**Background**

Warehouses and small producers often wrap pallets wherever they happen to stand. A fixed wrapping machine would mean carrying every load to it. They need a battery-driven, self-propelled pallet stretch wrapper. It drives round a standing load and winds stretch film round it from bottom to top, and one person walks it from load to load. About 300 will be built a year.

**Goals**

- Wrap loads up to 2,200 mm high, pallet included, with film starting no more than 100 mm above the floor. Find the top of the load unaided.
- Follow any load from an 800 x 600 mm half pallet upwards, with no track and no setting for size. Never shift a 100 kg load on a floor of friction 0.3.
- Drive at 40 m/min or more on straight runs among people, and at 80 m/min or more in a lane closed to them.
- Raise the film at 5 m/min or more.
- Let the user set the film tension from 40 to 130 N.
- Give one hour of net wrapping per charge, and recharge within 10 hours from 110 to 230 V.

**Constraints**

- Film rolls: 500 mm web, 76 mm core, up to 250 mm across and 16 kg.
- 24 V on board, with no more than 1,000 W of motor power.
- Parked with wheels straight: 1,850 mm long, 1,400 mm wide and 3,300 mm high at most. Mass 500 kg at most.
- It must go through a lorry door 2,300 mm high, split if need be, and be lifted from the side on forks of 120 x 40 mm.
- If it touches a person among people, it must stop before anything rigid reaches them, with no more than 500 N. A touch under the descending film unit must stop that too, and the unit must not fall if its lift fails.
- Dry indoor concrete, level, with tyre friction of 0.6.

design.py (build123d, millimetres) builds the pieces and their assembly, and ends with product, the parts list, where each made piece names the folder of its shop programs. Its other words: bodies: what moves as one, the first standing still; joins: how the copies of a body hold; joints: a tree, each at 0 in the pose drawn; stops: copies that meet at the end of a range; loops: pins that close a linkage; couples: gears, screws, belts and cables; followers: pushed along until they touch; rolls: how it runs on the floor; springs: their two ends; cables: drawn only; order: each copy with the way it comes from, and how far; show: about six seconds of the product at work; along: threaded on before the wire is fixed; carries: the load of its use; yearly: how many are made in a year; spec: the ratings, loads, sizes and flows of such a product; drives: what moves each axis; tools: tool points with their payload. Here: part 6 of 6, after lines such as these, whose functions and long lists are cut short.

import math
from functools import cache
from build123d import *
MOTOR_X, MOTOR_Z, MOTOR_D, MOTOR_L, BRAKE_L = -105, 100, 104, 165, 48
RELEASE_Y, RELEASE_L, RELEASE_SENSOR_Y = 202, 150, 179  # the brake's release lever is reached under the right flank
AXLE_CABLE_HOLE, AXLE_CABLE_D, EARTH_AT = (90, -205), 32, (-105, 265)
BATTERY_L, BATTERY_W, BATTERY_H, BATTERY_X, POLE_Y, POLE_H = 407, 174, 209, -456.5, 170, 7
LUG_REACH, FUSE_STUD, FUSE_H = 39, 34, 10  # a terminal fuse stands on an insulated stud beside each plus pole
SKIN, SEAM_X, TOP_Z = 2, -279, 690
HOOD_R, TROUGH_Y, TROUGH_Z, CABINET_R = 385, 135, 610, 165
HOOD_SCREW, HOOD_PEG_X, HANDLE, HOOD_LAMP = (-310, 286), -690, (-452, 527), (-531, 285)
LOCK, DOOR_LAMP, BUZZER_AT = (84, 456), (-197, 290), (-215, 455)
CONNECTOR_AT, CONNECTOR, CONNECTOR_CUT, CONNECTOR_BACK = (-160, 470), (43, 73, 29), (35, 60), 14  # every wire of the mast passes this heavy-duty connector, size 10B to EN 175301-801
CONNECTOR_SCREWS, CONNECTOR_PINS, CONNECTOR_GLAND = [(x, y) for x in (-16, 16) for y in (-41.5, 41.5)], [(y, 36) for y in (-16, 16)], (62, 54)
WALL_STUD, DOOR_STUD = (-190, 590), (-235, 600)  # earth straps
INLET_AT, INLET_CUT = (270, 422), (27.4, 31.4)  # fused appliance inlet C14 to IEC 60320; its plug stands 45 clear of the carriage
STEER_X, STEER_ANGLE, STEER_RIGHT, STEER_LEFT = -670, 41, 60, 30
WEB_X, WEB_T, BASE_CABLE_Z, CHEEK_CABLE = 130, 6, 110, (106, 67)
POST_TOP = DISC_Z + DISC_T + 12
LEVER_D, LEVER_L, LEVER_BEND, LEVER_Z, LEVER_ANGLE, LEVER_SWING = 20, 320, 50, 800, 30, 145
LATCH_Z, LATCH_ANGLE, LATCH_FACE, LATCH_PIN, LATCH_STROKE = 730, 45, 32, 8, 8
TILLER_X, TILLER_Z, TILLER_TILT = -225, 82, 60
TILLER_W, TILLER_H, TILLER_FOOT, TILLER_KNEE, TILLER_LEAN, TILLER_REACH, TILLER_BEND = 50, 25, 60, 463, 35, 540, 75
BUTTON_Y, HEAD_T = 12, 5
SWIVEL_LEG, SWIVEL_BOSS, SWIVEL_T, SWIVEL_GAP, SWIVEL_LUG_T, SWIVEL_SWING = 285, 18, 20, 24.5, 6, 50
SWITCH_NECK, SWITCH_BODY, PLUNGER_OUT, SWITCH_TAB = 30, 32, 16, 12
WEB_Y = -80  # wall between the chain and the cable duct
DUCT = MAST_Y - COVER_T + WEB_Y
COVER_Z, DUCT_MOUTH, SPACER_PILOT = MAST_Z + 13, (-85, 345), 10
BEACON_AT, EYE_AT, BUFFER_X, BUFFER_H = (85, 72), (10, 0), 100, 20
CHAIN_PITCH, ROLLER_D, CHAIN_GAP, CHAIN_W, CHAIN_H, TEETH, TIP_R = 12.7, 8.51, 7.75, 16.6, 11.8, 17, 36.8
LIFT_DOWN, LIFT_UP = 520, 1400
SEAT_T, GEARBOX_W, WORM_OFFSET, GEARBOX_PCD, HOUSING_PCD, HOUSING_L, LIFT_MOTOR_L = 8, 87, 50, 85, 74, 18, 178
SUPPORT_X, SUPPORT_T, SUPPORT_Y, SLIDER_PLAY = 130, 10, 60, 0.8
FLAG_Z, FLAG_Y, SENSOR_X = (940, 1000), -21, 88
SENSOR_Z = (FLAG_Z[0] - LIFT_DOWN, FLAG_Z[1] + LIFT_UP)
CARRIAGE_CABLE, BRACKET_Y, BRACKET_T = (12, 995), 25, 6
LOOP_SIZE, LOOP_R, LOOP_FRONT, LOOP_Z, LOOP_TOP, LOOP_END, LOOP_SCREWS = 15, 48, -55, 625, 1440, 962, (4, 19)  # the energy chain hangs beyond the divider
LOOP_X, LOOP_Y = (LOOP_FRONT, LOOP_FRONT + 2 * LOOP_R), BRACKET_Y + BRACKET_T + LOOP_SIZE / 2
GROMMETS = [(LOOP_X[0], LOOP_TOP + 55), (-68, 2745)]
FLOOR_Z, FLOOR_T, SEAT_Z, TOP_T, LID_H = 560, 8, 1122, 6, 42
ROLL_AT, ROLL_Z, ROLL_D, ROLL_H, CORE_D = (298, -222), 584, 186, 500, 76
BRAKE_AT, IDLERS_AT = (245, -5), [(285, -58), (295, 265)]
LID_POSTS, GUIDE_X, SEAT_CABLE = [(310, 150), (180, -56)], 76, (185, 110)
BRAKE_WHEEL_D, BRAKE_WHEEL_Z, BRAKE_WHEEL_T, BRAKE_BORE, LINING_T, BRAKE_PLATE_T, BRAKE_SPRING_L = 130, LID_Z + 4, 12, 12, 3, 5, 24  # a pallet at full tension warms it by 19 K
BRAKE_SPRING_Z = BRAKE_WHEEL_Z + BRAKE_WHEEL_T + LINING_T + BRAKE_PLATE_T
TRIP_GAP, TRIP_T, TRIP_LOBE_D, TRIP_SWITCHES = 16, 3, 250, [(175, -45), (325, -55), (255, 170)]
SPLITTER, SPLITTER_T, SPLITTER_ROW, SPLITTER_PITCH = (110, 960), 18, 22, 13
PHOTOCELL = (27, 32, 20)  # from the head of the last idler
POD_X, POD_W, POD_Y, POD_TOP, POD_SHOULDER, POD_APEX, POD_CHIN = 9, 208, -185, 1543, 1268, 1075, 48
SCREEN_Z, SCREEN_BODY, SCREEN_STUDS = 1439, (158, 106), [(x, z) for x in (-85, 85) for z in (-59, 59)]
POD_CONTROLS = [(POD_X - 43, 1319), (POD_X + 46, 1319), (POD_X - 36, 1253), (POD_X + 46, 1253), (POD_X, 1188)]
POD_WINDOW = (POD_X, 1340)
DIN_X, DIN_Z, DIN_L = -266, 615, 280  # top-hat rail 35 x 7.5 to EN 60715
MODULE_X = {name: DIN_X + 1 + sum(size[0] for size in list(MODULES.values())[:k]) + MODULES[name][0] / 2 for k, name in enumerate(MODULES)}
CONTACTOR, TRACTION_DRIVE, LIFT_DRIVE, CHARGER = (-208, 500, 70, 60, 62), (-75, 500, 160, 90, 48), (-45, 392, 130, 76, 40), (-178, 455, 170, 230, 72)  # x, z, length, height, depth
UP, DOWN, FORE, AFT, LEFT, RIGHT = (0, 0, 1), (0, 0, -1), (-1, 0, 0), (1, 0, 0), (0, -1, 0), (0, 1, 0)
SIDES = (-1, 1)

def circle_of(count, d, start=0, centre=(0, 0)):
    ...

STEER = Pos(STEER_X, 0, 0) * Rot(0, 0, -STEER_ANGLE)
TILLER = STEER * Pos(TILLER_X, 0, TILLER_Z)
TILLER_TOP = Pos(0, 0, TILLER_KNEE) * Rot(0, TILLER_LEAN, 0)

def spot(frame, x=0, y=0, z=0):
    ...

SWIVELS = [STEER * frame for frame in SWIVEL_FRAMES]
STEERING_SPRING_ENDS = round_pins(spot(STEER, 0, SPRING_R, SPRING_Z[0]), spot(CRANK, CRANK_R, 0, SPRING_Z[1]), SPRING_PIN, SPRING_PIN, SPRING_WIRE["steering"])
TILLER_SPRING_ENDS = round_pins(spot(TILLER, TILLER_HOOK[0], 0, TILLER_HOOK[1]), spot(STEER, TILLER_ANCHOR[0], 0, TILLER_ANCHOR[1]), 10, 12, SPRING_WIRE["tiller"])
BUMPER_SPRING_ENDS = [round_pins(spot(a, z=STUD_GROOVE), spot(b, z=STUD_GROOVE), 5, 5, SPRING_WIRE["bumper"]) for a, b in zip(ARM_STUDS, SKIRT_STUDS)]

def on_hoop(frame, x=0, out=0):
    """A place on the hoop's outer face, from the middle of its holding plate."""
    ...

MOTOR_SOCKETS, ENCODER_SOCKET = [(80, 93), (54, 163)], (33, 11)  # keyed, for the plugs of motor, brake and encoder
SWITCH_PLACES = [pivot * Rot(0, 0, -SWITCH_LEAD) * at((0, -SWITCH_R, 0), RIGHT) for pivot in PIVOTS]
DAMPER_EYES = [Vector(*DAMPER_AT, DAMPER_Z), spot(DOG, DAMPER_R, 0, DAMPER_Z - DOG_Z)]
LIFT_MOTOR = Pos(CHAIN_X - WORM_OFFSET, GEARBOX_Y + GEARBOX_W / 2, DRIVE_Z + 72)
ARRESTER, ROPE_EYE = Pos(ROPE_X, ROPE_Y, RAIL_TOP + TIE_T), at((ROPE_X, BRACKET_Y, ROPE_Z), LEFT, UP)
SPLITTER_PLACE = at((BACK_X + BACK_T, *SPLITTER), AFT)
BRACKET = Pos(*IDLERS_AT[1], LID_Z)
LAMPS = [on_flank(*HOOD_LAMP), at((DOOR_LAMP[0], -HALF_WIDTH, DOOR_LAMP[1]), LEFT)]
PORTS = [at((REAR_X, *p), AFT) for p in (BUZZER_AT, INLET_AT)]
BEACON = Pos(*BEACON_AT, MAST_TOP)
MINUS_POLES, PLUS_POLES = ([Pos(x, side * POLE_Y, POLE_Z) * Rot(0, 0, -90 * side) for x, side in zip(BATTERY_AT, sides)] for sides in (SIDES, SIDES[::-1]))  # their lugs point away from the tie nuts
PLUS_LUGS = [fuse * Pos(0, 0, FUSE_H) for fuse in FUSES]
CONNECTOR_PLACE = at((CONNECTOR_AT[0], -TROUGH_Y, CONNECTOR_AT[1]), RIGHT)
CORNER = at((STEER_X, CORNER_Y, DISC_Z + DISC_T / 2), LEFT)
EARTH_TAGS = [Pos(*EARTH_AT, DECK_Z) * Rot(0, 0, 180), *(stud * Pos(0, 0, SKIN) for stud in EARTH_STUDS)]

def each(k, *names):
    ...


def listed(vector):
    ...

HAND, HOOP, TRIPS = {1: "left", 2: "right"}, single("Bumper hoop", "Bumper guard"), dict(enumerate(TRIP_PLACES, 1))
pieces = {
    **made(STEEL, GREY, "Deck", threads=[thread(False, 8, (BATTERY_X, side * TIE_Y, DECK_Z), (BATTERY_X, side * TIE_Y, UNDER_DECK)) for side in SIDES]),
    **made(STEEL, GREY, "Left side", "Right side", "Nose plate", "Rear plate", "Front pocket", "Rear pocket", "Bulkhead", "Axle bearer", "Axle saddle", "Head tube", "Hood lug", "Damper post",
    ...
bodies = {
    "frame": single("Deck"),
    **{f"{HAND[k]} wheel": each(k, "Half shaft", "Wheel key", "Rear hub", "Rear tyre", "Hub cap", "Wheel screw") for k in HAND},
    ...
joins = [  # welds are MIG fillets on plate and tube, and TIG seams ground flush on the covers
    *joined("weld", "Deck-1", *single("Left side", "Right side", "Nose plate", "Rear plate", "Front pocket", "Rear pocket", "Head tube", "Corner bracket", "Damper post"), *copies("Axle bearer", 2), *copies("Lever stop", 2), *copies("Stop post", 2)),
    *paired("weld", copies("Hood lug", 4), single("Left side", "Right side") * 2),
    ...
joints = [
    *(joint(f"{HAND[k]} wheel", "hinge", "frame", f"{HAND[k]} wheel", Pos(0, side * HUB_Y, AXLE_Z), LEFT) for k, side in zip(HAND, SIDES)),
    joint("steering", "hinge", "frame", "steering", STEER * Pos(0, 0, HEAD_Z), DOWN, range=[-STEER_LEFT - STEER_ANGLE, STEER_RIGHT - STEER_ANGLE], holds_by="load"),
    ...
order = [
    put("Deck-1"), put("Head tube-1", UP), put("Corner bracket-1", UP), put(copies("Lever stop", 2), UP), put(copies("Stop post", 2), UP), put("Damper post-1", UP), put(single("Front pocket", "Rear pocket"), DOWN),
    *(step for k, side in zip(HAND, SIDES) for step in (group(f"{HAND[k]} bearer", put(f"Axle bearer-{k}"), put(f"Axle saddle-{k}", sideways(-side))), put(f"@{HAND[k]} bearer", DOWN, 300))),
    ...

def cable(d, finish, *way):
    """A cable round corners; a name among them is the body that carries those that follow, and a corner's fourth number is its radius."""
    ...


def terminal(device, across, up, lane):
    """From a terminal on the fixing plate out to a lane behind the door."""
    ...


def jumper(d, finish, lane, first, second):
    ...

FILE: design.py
def to_mast(k, d, lane, source, *way):
    """The k-th cable into the mast, in two lengths: from its terminal under the fixing plate to the socket, and from the plug up the duct."""
    row, column = divmod(k, 4)
    pin, behind_plate, under_plate = spot(CONNECTOR_PLACE, 7.5 * (column - 1.5), 10 - 20 * row, CONNECTOR_BACK), -TROUGH_Y - 11 - 9 * row, 306 + 8 * row
    x, y, mouth = 3 * (3.5 - k), 4 * SIDES[k % 2], DUCT_MOUTH[1] - 12 - DUCT_PITCH * k
    return [cable(d, SHEATH, *terminal(*source, lane), (pin.X, -lane, under_plate), (pin.X, behind_plate, under_plate), (pin.X, behind_plate, pin.Z), pin),
            cable(d, SHEATH, spot(CONNECTOR_PLACE, x, CONNECTOR_GLAND[0], CONNECTOR_GLAND[1] + y), (CONNECTOR_AT[0] + 22 - DUCT_PITCH * k, DUCT_Y, mouth), up_duct(k, mouth), *way)]


def up_duct(k, z):
    return GROMMETS[1][0] + DUCT_PITCH * (k - 1), DUCT_Y, z


def to_nose(k, lane):
    """The k-th lane through the cabinet's front and past the batteries."""
    z = 300 + 5.5 * k
    return [(SEAM_X + 40, -lane, z), (SEAM_X - 20, -255, z), (SEAM_X - 70, -216, z)]


def down_post(k, x, y):
    """On from that lane and down the steering post."""
    top = spot(STEER, x, y, POST_TOP + 35 + 6 * k)
    return [(STEER_X + 14, -216, 300 + 5.5 * k), (top.X, -120, top.Z), top, "steering", spot(STEER, x, y, BASE_CABLE_Z)]


def to_axle(k, lane):
    """The k-th lane down through the deck, for the cables of the traction motor."""
    x, y = circle_of(4, 17, 45, AXLE_CABLE_HOLE)[k]
    return [(x, -lane, 395 + 10 * k), (x, y, 330), (x, y, 228 - 12 * k)]


def over_axle(k, y):
    """On from that lane, and down to pass under the steering spring and its crank."""
    x, _, z = to_axle(k, 0)[-1]
    return [(x, y - 40, z), (x, y, BOX_Z)]


def behind_pod(k, shift, depth):
    x, z = POD_CONTROLS[k]
    return [(x + shift, POD_Y + depth, z), (x + shift, POD_Y + depth + 17, z)]


def socket(across, up):
    """Out of a socket of the carriage's junction box."""
    return [spot(SPLITTER_PLACE, across, up, out) for out in (SPLITTER_T, SPLITTER_T + 21)]


def to_trip_switch(k, side, *way):
    """From the junction box down to the k-th trip switch, which it enters from that side."""
    mouth, drop = socket(SPLITTER_PITCH * (k - 2), -SPLITTER_ROW)
    gland = spot(TRIPS[k], 0, -15 * side, -20)
    return ["carriage", mouth, drop, *((x, drop.Y, FLOOR_Z + 6 if way else gland.Z) for x in (drop.X, gland.X)[:1 + (gland.X > drop.X)]), *way, gland]


def across_trough(x, lane):
    return [(x, -lane, 318), (x, 255, 318)]


def to_gearmotor(y, z):
    """Into a socket on the lift motor."""
    return [spot(LIFT_MOTOR, 0, y + 40, z), spot(LIFT_MOTOR, 0, y, z)]


def over_gearmotor(across):
    """From the mains inlet up and forward under the cabinet's roof, clear of the gearmotor's way out."""
    y, z = INLET_AT[0] + across, INLET_AT[1]
    return [spot(PORTS[1], across, 0, -30), (65, y, z), (65, y, 600), (15, y, MAINS_Z)]


RED, BLUE, SHEATH, EARTH = "red rubber", "blue rubber", "black rubber", "#7aa83a rubber"
DUCT_Y, DUCT_PITCH, LUG_END, LEAD_END, MAINS_Z = WEB_Y - DUCT / 2, 6.5, (LUG_REACH, 0, 5.5), (LUG_REACH + 45, 0, 5.5), 650
BOX_X, BOX_Z = MOTOR_X + 20, MOTOR_Z + MOTOR_D / 2 + 8
ENERGY_CHAIN = [*((x, LOOP_Y, LOOP_Z, LOOP_R) for x in LOOP_X), "carriage"]
PHOTOCELL_AT = spot(BRACKET, PHOTOCELL[0], PHOTOCELL[1] - 28, PHOTOCELL[2])

# Supply rails
#   Battery, 24 V 110 Ah: two blocks in series, each with an 80 A fuse on its plus pole > 63 A main breaker > 80 A contactor, on 16 mm2; the return goes to the minus block.
#   The charger feeds 15 A in behind the breaker, through a 20 A fuse. From the mains it draws up to 7.5 A at 110 V, through the inlet's 10 A fuse, on 1 mm2.
#   Traction, 24 V 26 A, 60 A peak: contactor > 70 A traction controller > motor, on 10 mm2.
#   Lift, 24 V 18 A, 25 A peak: contactor > 25 A breaker > 35 A lift controller > motor, on 4 mm2.
#   Control, 24 V 3 A: main breaker > 5 A fuse terminal > 4 A fuse on the interface board > power switch on the pod, on 0.75 mm2 > safety relay, PLC, its modules, touch panel, contactor and brakes, on 0.5 mm2.
#   Auxiliary, 24 V 0.3 A: control rail > 2 A fuse on the board > sensors, buttons and lamps, on 0.25 mm2. The stop loops, which the safety relay feeds and limits, have that gauge too.
#   The board's plugs have screw terminals for 0.2 to 1.5 mm2 and 8 A or more, and no two are alike. All that goes to mast, pod and carriage passes the mast's connector, on 36 of its 42 poles.
# Drivers and inputs
#   Stop button, both bumper switches and the trip plate's three switches: two break contacts each, in two loops through the board to the safety relay, which finds a short between them and latches off.
#   One contact of the relay feeds the contactor's coil and both brakes, a second the enable inputs of both controllers, and a third tells the PLC. Any stop cuts both drives and drops both brakes.
#   The reset button closes the relay again, through the contactor's mirror contact. The relay opens in 20 ms, and suppressors of 18 V let the coils drop in 50 more.
#   Speed among people: the PLC holds the bumper, which goes with the front wheels, to 45 m/min, and so the axle to 45 x cos(steering): 43 at 19 degrees, 39 at 30, 36 at 37 and 32 at 45.
#   Through the differential the lighter rear tyre sets the braking: with the carriage up and a friction of 0.6, 2.6 m/s2 straight, 2.2 at 37 degrees and 1.9 at 45.
#   With its 28 mm to switch and the 70 ms, the bumper then uses 192 mm of its 224 at any angle, and 205 on a floor of 0.5.
#   Key switch: turned one way, it allows one cycle in a lane that is closed to people, at 90 m/min up to 10 degrees, 72 at 20, 58 at 30 and 43 at 45; the inner wheel keeps 680 N while braking, and a stop takes 620 mm.
#   Held the other way, it bridges bumper and trip plate, never the stop button, and the machine can only creep back and lift. It springs back from both.
#   Charger: its inhibit contact lies in the feed of contactor and brakes, so that nothing moves with the mains lead in.
#   Traction brake, 0.8 A, and lift brake, 0.5 A: each has its PLC output, its transistor and plug on the board, and its cable, and gets the full 24 V at any speed. The traction brake's release sensor: extension module.
#   Speed of both controllers: analogue module, 0-10 V; their direction: PLC outputs, in the same cables. Touch panel, pod buttons, beacon, buzzer: PLC. Marker lamps: auxiliary rail, from the board.
#   Corner sensor: input of the analogue module. The PLC counts a corner at each peak of the steering angle, whatever the load's size.
#   It stops when the sensor loses its cam beyond 54 degrees, where the feeler has lost the load, when its wire breaks, or when a corner lasts over 4 s.
#   Lift encoder: the PLC's fast counter; it gives the carriage's height and speed, and shows a stall. Lift sensors: PLC inputs, up the mast's duct; the lower one zeroes the count.
cables = [
    cable(8, RED, spot(PLUS_LUGS[0], *LUG_END), spot(PLUS_LUGS[0], *LEAD_END), (BATTERY_X, 60, 530), spot(MINUS_POLES[1], *LEAD_END), spot(MINUS_POLES[1], *LUG_END)),
    cable(8, RED, spot(PLUS_LUGS[1], *LUG_END), spot(PLUS_LUGS[1], *LEAD_END), (SEAM_X - 30, -52, 545), (SEAM_X - 45, -246, 545), (MODULE_X["main"], -246, 545), (MODULE_X["main"], -192, 545), (MODULE_X["main"], -192, DIN_Z - 41)),
    cable(8, SHEATH, spot(MINUS_POLES[0], *LUG_END), spot(MINUS_POLES[0], *LEAD_END), (BATTERY_X - 20, -86, 533), (BATTERY_X + 60, -86, 533), (BATTERY_X + 100, -268, 533), (MODULE_X["minus"], -268, 533),
          *terminal("minus", 0, -16, 268)[::-1]),
    jumper(8, RED, 292, ("main", 0, 32), (CONTACTOR, -13, 16)),
    jumper(8, RED, 256, (CONTACTOR, 13, 16), (TRACTION_DRIVE, -55, -25)),
    jumper(8, SHEATH, 250, ("minus", 0, 0), (TRACTION_DRIVE, -35, -25)),
    jumper(4.5, RED, 256, (CONTACTOR, 5, 25), ("lift", 0, -32)),
    jumper(4.5, RED, 259, ("lift", 0, 32), (LIFT_DRIVE, -44, -22)),
    jumper(4.5, RED, 257, (CONTACTOR, -17, -8), ("fuses", 0, 28)),
    jumper(4.5, SHEATH, 243, ("minus", 4, 16), (LIFT_DRIVE, -34, -22)),
    jumper(3, RED, 302, ("fuses", -4, -28), ("supply", -2, 0)),
    jumper(3, SHEATH, 297, ("minus", -4, -28), ("supply", 2, 0)),
    jumper(6, SHEATH, 256, ("coil", 0, 0), (CONTACTOR, 10, -18)),
    jumper(7, SHEATH, 246, ("logic", 0, 0), ("plc", -32, -34)),
    jumper(7, SHEATH, 300, ("relay", 0, 0), ("safety", -5, -36)),
    jumper(3, SHEATH, 292, ("safety", 5, -36), (TRACTION_DRIVE, 45, -8)),
    jumper(3, SHEATH, 286, ("safety", 5, 36), (LIFT_DRIVE, 30, -8)),
    jumper(3, SHEATH, 290, ("safety", -5, 36), ("extension", 2, 34)),
    jumper(4, SHEATH, 240, ("analogue", -8, -34), (TRACTION_DRIVE, 23, -8)),
    jumper(4, SHEATH, 236, ("analogue", 8, -34), (LIFT_DRIVE, 0, -8)),
    jumper(4, SHEATH, 240, ("plc", 30, 34), ("extension", -8, 34)),
    jumper(4, SHEATH, 240, ("extension", 12, 34), ("analogue", 8, 34)),
    *(cable(7, finish, *terminal(TRACTION_DRIVE, 55 - 15 * k, -25, 250 + 10 * k), *to_axle(k, 250 + 10 * k), *over_axle(k, y), (BOX_X, y, BOX_Z)) for k, (finish, y) in enumerate(((RED, 33), (BLUE, 57)))),
    cable(5, SHEATH, *terminal("brake", 0, 0, 282), *to_axle(2, 282), *over_axle(2, MOTOR_L + 9), (-30, MOTOR_L + 9, BOX_Z - 5), (MOTOR_X + 40, MOTOR_L + 9, MOTOR_Z + 22)),
    cable(4, SHEATH, *terminal("extension", 14, -34, 274), *to_axle(3, 274), *over_axle(3, 76), (MOTOR_X - 95, 76, BOX_Z), (MOTOR_X - 95, 100, MOTOR_Z), (MOTOR_X - 95, RELEASE_SENSOR_Y, MOTOR_Z), (MOTOR_X - 68, RELEASE_SENSOR_Y, MOTOR_Z)),
    cable(4, SHEATH, *terminal("plc", 26, -34, 250), (-160, -250, 440), (-185, -250, 345), *across_trough(-185, 225), (-110, 250, 590), *to_gearmotor(ENCODER_SOCKET[0], LIFT_MOTOR_L + ENCODER_SOCKET[1])),
    cable(5, SHEATH, *terminal("lift brake", 0, 0, 222), *across_trough(-194, 222), (-110, 260, 555), *to_gearmotor(*MOTOR_SOCKETS[1])),
    cable(5, SHEATH, *terminal("charger", 0, 0, 208), *across_trough(-240, 208), (-195, 255, 400), (-195, TROUGH_Y + SKIN + CHARGER[4], 400)),
    cable(9, SHEATH, *terminal(LIFT_DRIVE, -15, -22, 243), (-170, -243, 335), *across_trough(-205, 215), *to_gearmotor(*MOTOR_SOCKETS[0])),
    cable(4.5, RED, *terminal("fuses", 3, -28, 232), *across_trough(-250, 232), (-235, 255, 400), (-235, TROUGH_Y + SKIN + CHARGER[4], 400)),
    cable(4.5, SHEATH, *terminal("minus", 4, -28, 238), (-234, -238, 560), (-234, -238, 400), *across_trough(-228, 238), (-215, 255, 400), (-215, TROUGH_Y + SKIN + CHARGER[4], 400)),
    cable(7, SHEATH, *over_gearmotor(0), (-125, 190, MAINS_Z), (-125, 190, CHARGER[1] + CHARGER[3] / 2)),
    cable(3, EARTH, *over_gearmotor(9), (EARTH_AT[0] - 50, 295, MAINS_Z), (EARTH_AT[0] - 50, 295, 330), spot(EARTH_TAGS[0], 50, 0, 2.5), spot(EARTH_TAGS[0], 18, 0, 2.5)),
    cable(3, EARTH, spot(EARTH_TAGS[0], 14, 0, 4.7), spot(EARTH_TAGS[0], 14, 0, 30), (-135, 298, 330), (-135, 298, WALL_STUD[1]), spot(EARTH_TAGS[1], 55, 0, 2.5), spot(EARTH_TAGS[1], 18, 0, 2.5)),
    cable(3, EARTH, spot(EARTH_TAGS[1], 14, 0, 4.7), spot(EARTH_TAGS[1], 14, 0, 90), (SEAM_X + 20, 270, DOOR_STUD[1] - 75), "right door", spot(EARTH_TAGS[2], 55, 0, 10), spot(EARTH_TAGS[2], 18, 0, 2.5)),
    cable(4, SHEATH, *terminal("plc", 38, -34, 245), (30, -245, 520), (55, *BUZZER_AT), spot(PORTS[0], z=-36)),
    cable(4, SHEATH, *terminal("door lamp", 0, 0, 234), (SEAM_X + 28, -234, 345), (SEAM_X + 28, -262, DOOR_LAMP[1] - 6), "left door", spot(LAMPS[1], z=-46), spot(LAMPS[1], z=-26)),
    cable(4, SHEATH, *terminal("hood lamp", 0, 0, 262), *to_nose(-1, 262), (HOOD_LAMP[0] + 60, -216, 295), spot(LAMPS[0], z=-46), spot(LAMPS[0], z=-26)),
    *(cable(4, SHEATH, *terminal(f"{HAND[k]} bumper", 0, 0, 262 + 6 * k), *to_nose(k - 1, 262 + 6 * k), *down_post(k - 1, 3, 3 * side), spot(STEER, CHEEK_CABLE[0], 10 * side, BASE_CABLE_Z),
            *(spot(STEER, CHEEK_CABLE[0], y * side, CHEEK_CABLE[1]) for y in (10, 110)), *(spot(SWITCH_PLACES[k - 1], z=-SWITCH_BODY - back) for back in (24, 0))) for k, side in zip(HAND, SIDES)),
    *(cable(4, SHEATH, *terminal("extension", 6 * k - 20, -34, 280 + 6 * k), (-150, -280 - 6 * k, 345), *to_nose(k + 1, 280 + 6 * k), *down_post(k + 1, -3, 3 * side), spot(STEER, -45, 17 * side, BASE_CABLE_Z),
            "tiller", spot(TILLER, 0, 17 * side, BASE_CABLE_Z - TILLER_Z), spot(TILLER * TILLER_TOP, 0, side * BUTTON_Y), spot(TILLER * TILLER_TOP, 0, side * BUTTON_Y, TILLER_REACH + HEAD_T - 20)) for k, side in zip(HAND, SIDES)),
    cable(4, SHEATH, *terminal("analogue", 0, -34, 297), (-150, -297, 352), *to_nose(4, 297), (STEER_X, -216, 322), spot(CORNER, z=90), spot(CORNER, z=50)),
    *to_mast(0, 3, 268, ("plc", -22, -34), up_duct(0, 1900), (up_duct(0, 0)[0], -104, SENSOR_Z[1] - 200), (SENSOR_X - 45, -104, SENSOR_Z[1]), (SENSOR_X, -104, SENSOR_Z[1]), (SENSOR_X, FLAG_Y - 73, SENSOR_Z[1])),
    *to_mast(1, 4, 255, ("plc", -14, -34), up_duct(1, GROMMETS[1][1]), (GROMMETS[1][0], BEACON_AT[1], GROMMETS[1][1]), (*BEACON_AT, GROMMETS[1][1]), spot(BEACON, z=-20)),
    cable(LOOP_SIZE, "black plastic", (LOOP_X[0], LOOP_Y, LOOP_TOP), *ENERGY_CHAIN, (LOOP_X[1], LOOP_Y, LOOP_END)),
    *to_mast(2, 6, 261, ("carriage", 0, 0), up_duct(2, GROMMETS[0][1] - 60), (LOOP_X[0], DUCT_Y - 8, GROMMETS[0][1], 19), (LOOP_X[0], LOOP_Y, GROMMETS[0][1]), *ENERGY_CHAIN,
             (LOOP_X[1], LOOP_Y, CARRIAGE_CABLE[1]), (SUPPORT_X - 25, *CARRIAGE_CABLE), (SEAT_CABLE[0], *CARRIAGE_CABLE), *socket(-8, SPLITTER_ROW)[::-1]),
    cable(4.5, SHEATH, *to_trip_switch(1, 1)),
    cable(4.5, SHEATH, *to_trip_switch(2, 1, (TRIP_SWITCHES[1][0], 40, FLOOR_Z + 6), spot(TRIPS[2], 0, -50, -20))),  # along the floor, under the film
    cable(4.5, SHEATH, *to_trip_switch(3, -1)),
    cable(3, "steel", spot(ARRESTER), "carriage", spot(ROPE_EYE, 36, 0, 2)),  # the arrester's rope: it locks at 0.5 m/s, within 50 mm of a fall
    cable(4, SHEATH, "carriage", *socket(8, SPLITTER_ROW), (*SEAT_CABLE, SEAT_Z - 60), (*SEAT_CABLE, PHOTOCELL_AT.Z), (SEAT_CABLE[0] + 50, 178, PHOTOCELL_AT.Z), (PHOTOCELL_AT.X, 178, PHOTOCELL_AT.Z), PHOTOCELL_AT),
    *to_mast(3, 5, 266, ("plc", 2, -34), up_duct(3, 1325), (POD_X - 43, DUCT_Y, 1358), (POD_X - 25, -125, 1362), (POD_X - 25, -125, SCREEN_Z), (POD_X - 25, POD_Y + 34, SCREEN_Z)),
    *to_mast(4, 5.5, 232, ("power", 0, 0), up_duct(4, 1200), (POD_CONTROLS[0][0] + 4, DUCT_Y, 1240), (POD_CONTROLS[0][0] + 4, DUCT_Y, POD_CONTROLS[0][1]), behind_pod(0, 4, 42)[0]),
    *to_mast(6, 5, 238, ("stop", 0, 0), up_duct(6, 1100), (POD_X, DUCT_Y, 1240), (POD_X, DUCT_Y, POD_WINDOW[1] - 10), (POD_X, -125, POD_WINDOW[1] - 10), behind_pod(4, 0, 48)[1], behind_pod(4, 0, 47)[0]),
    *(cable(4, SHEATH, *behind_pod(4, shift, 47), *behind_pod(other, 0, 42)[::-1]) for other, shift in ((1, 6), (2, -6))),
    *to_mast(5, 5, 271, ("plc", 10, -34), up_duct(5, 1150), (POD_CONTROLS[1][0] - 4, DUCT_Y, 1240), (POD_CONTROLS[1][0] - 4, DUCT_Y, POD_CONTROLS[1][1]), behind_pod(1, -4, 42)[0]),
    *(cable(4, SHEATH, *behind_pod(a, shift, 42), *behind_pod(3, shift, 42)[::-1]) for a, shift in ((1, 4), (2, -4))),
    *to_mast(7, 3, 276, ("plc", 18, -34), up_duct(7, 420), (SENSOR_X - 45, -104, SENSOR_Z[0] + 20), (SENSOR_X, -104, SENSOR_Z[0]), (SENSOR_X, FLAG_Y - 73, SENSOR_Z[0])),
]

product = {
    "name": "Self-propelled pallet stretch wrapper",
    "yearly": 300,
    "pieces": pieces,
    "bodies": bodies,
    "joins": joins,
    "joints": joints,
    "stops": [
        {"joint": "steering", "at": -STEER_LEFT - STEER_ANGLE, "between": ["Stop pin-1", "Steering buffer-1"]}, {"joint": "steering", "at": STEER_RIGHT - STEER_ANGLE, "between": ["Feeler socket-1", "Feeler buffer-1"]},
        {"joint": "tiller", "at": 0, "between": ["Strike plate-1", "Tiller buffer-1"]}, {"joint": "tiller", "at": TILLER_TILT, "between": ["Tiller fork-1", "Base plate-1"]},
        *({"joint": f"{HAND[k]} swivel", "at": 0, "between": each(k, "Swivel arm", "Damping collar")} for k in HAND),
        *({"joint": f"{HAND[k]} swivel", "at": SWIVEL_SWING, "between": [f"Swivel stop pin-{k}", f"Swivel lug-{2 * k}"]} for k in HAND),
        {"joint": "spring lever", "at": 0, "between": ["Crank dog-1", "Lever buffer-1"]}, {"joint": "spring lever", "at": LEVER_SWING, "between": ["Crank dog-1", "Lever buffer-2"]},
        {"joint": "trip plate", "at": 0, "between": ["Trip nut-1", "Carriage floor-1"]}, {"joint": "trip plate", "at": TRIP_GAP, "between": ["Trip plate-1", "Carriage floor-1"]},
        {"joint": "lift", "at": -LIFT_DOWN, "between": ["Slider-1", "Lift buffer-1"]}, {"joint": "lift", "at": LIFT_UP, "between": ["Slider-3", "Lift buffer-2"]},
        {"joint": "film tension", "at": -360, "between": ["Tension screw-1", "Tension seat-1"]}, {"joint": "film tension", "at": 720, "between": ["Tension knob-1", "Tension seat-1"]},
    ],
    "loops": [{"between": ["damper rod", "spring lever"], "at": listed(DAMPER_EYES[1]), "axis": list(UP)}],
    "couples": [
        {"follows": "lift shaft", "drive": "lift", "ratio": 360 / (TEETH * CHAIN_PITCH), "between": ["Drive sprocket-1", "Adjusting screw-1"], "belt": "Lift chain-1"},
        {"follows": "chain idler", "drive": "lift shaft", "between": ["Idler sprocket-1", "Drive sprocket-1"], "belt": "Lift chain-1"},
    ],
    "followers": [*({"joint": f"{HAND[k]} plunger", "between": each(k, "Switch plunger", "Swivel arm"), "toward": -1} for k in HAND),
                  *({"joint": f"trip plunger {k}", "between": [f"Trip plunger-{k}", "Trip plate-1"], "toward": -1} for k in TRIPS)],
    "springs": [
        {"copy": "Steering spring-1", "from": ["steering", listed(STEERING_SPRING_ENDS[0])], "to": ["spring lever", listed(STEERING_SPRING_ENDS[1])]},
        {"copy": "Tiller spring-1", "from": ["tiller", listed(TILLER_SPRING_ENDS[0])], "to": ["steering", listed(TILLER_SPRING_ENDS[1])]},
        *({"copy": f"Bumper spring-{k}", "from": [f"{HAND[k]} swivel arm", listed(a)], "to": ["steering", listed(b)]} for k, (a, b) in zip(HAND, BUMPER_SPRING_ENDS)),
        # The hoop, with the guard that is glued to it, is one leaf spring between the two arms.
        *({"copy": copy, "from": ["left swivel arm", listed(spot(on_hoop(SWIVELS[0])))], "to": ["right swivel arm", listed(spot(on_hoop(SWIVELS[1])))]} for copy in HOOP),
        {"copy": "Brake spring-1", "from": ["carriage", [*BRAKE_AT, BRAKE_SPRING_Z]], "to": ["tension screw", [*BRAKE_AT, BRAKE_SPRING_Z + BRAKE_SPRING_L]]},
    ],
    # 500 W through 25:1 gives 115 rpm at the wheels, 90 m/min; 340 W through 80:1 gives 28 rpm at the sprocket, 6.1 m/min. The peaks are those of 60 A and 25 A.
    "drives": [
        *({"joint": f"{HAND[k]} wheel", "by": ["Transaxle-1", f"Half shaft-{k}"], "rated": 18, "peak": 41, "speed": 690, "brake": True} for k in HAND),
        {"joint": "lift", "by": ["Lift gearbox-1", "Gearbox output-1"], "rated": 1500, "peak": 2000, "speed": 101, "brake": True},
    ],
    "tools": [{"on": "Roll seat-1", "at": [*ROLL_AT, ROLL_Z + ROLL_H / 2], "payload_kg": 16}],
    "rolls": {"along": list(FORE), "wheels": [[f"{HAND[k]} wheel", f"Rear tyre-{k}"] for k in HAND]},
    "cables": cables,
    "order": order,
    "show": [
        {"move": {"lever latch": LATCH_STROKE}, "seconds": 0.2},
        {"move": {"spring lever": LEVER_SWING, "steering": -STEER_ANGLE, "lift": -LIFT_DOWN + 20, "tiller": 50}, "seconds": 1.2},
        {"move": {"spring lever": 0, "tiller": 0}, "seconds": 0.7},
        {"move": {"lever latch": 0}, "seconds": 0.1},
        {"move": {"roll": 900, "lift": LIFT_UP - 20, "film roll": -1080, "brake roller": -3240, "return roller": 6600, "outlet roller": -6600, "feeler wheel": -344, "left front wheel": 645, "right front wheel": 645}, "seconds": 3, "steady": True},
        {"move": {"steering": STEER_RIGHT - STEER_ANGLE, "lift": 0, "film roll": -1440}, "seconds": 1.5},
    ],
    "carries": [{"on": ["Roll seat-1"], "newtons": 160}],
    "spec": {"grams": 420000, "volts": 24, "watts": 1000, "size": [1610, 1253, None],
             "work": [{"drive": "lift", "by": "motor", "out": "lift", "travel": LIFT_DOWN + LIFT_UP, "newtons": 160, "rated": 1500}],
             "loads": [{"on": "Idler roller-2", "newtons": 100, "way": list(RIGHT)}, {"joint": "tiller", "newtons": 200}, {"joint": "steering", "newton_metres": 175}]},
}
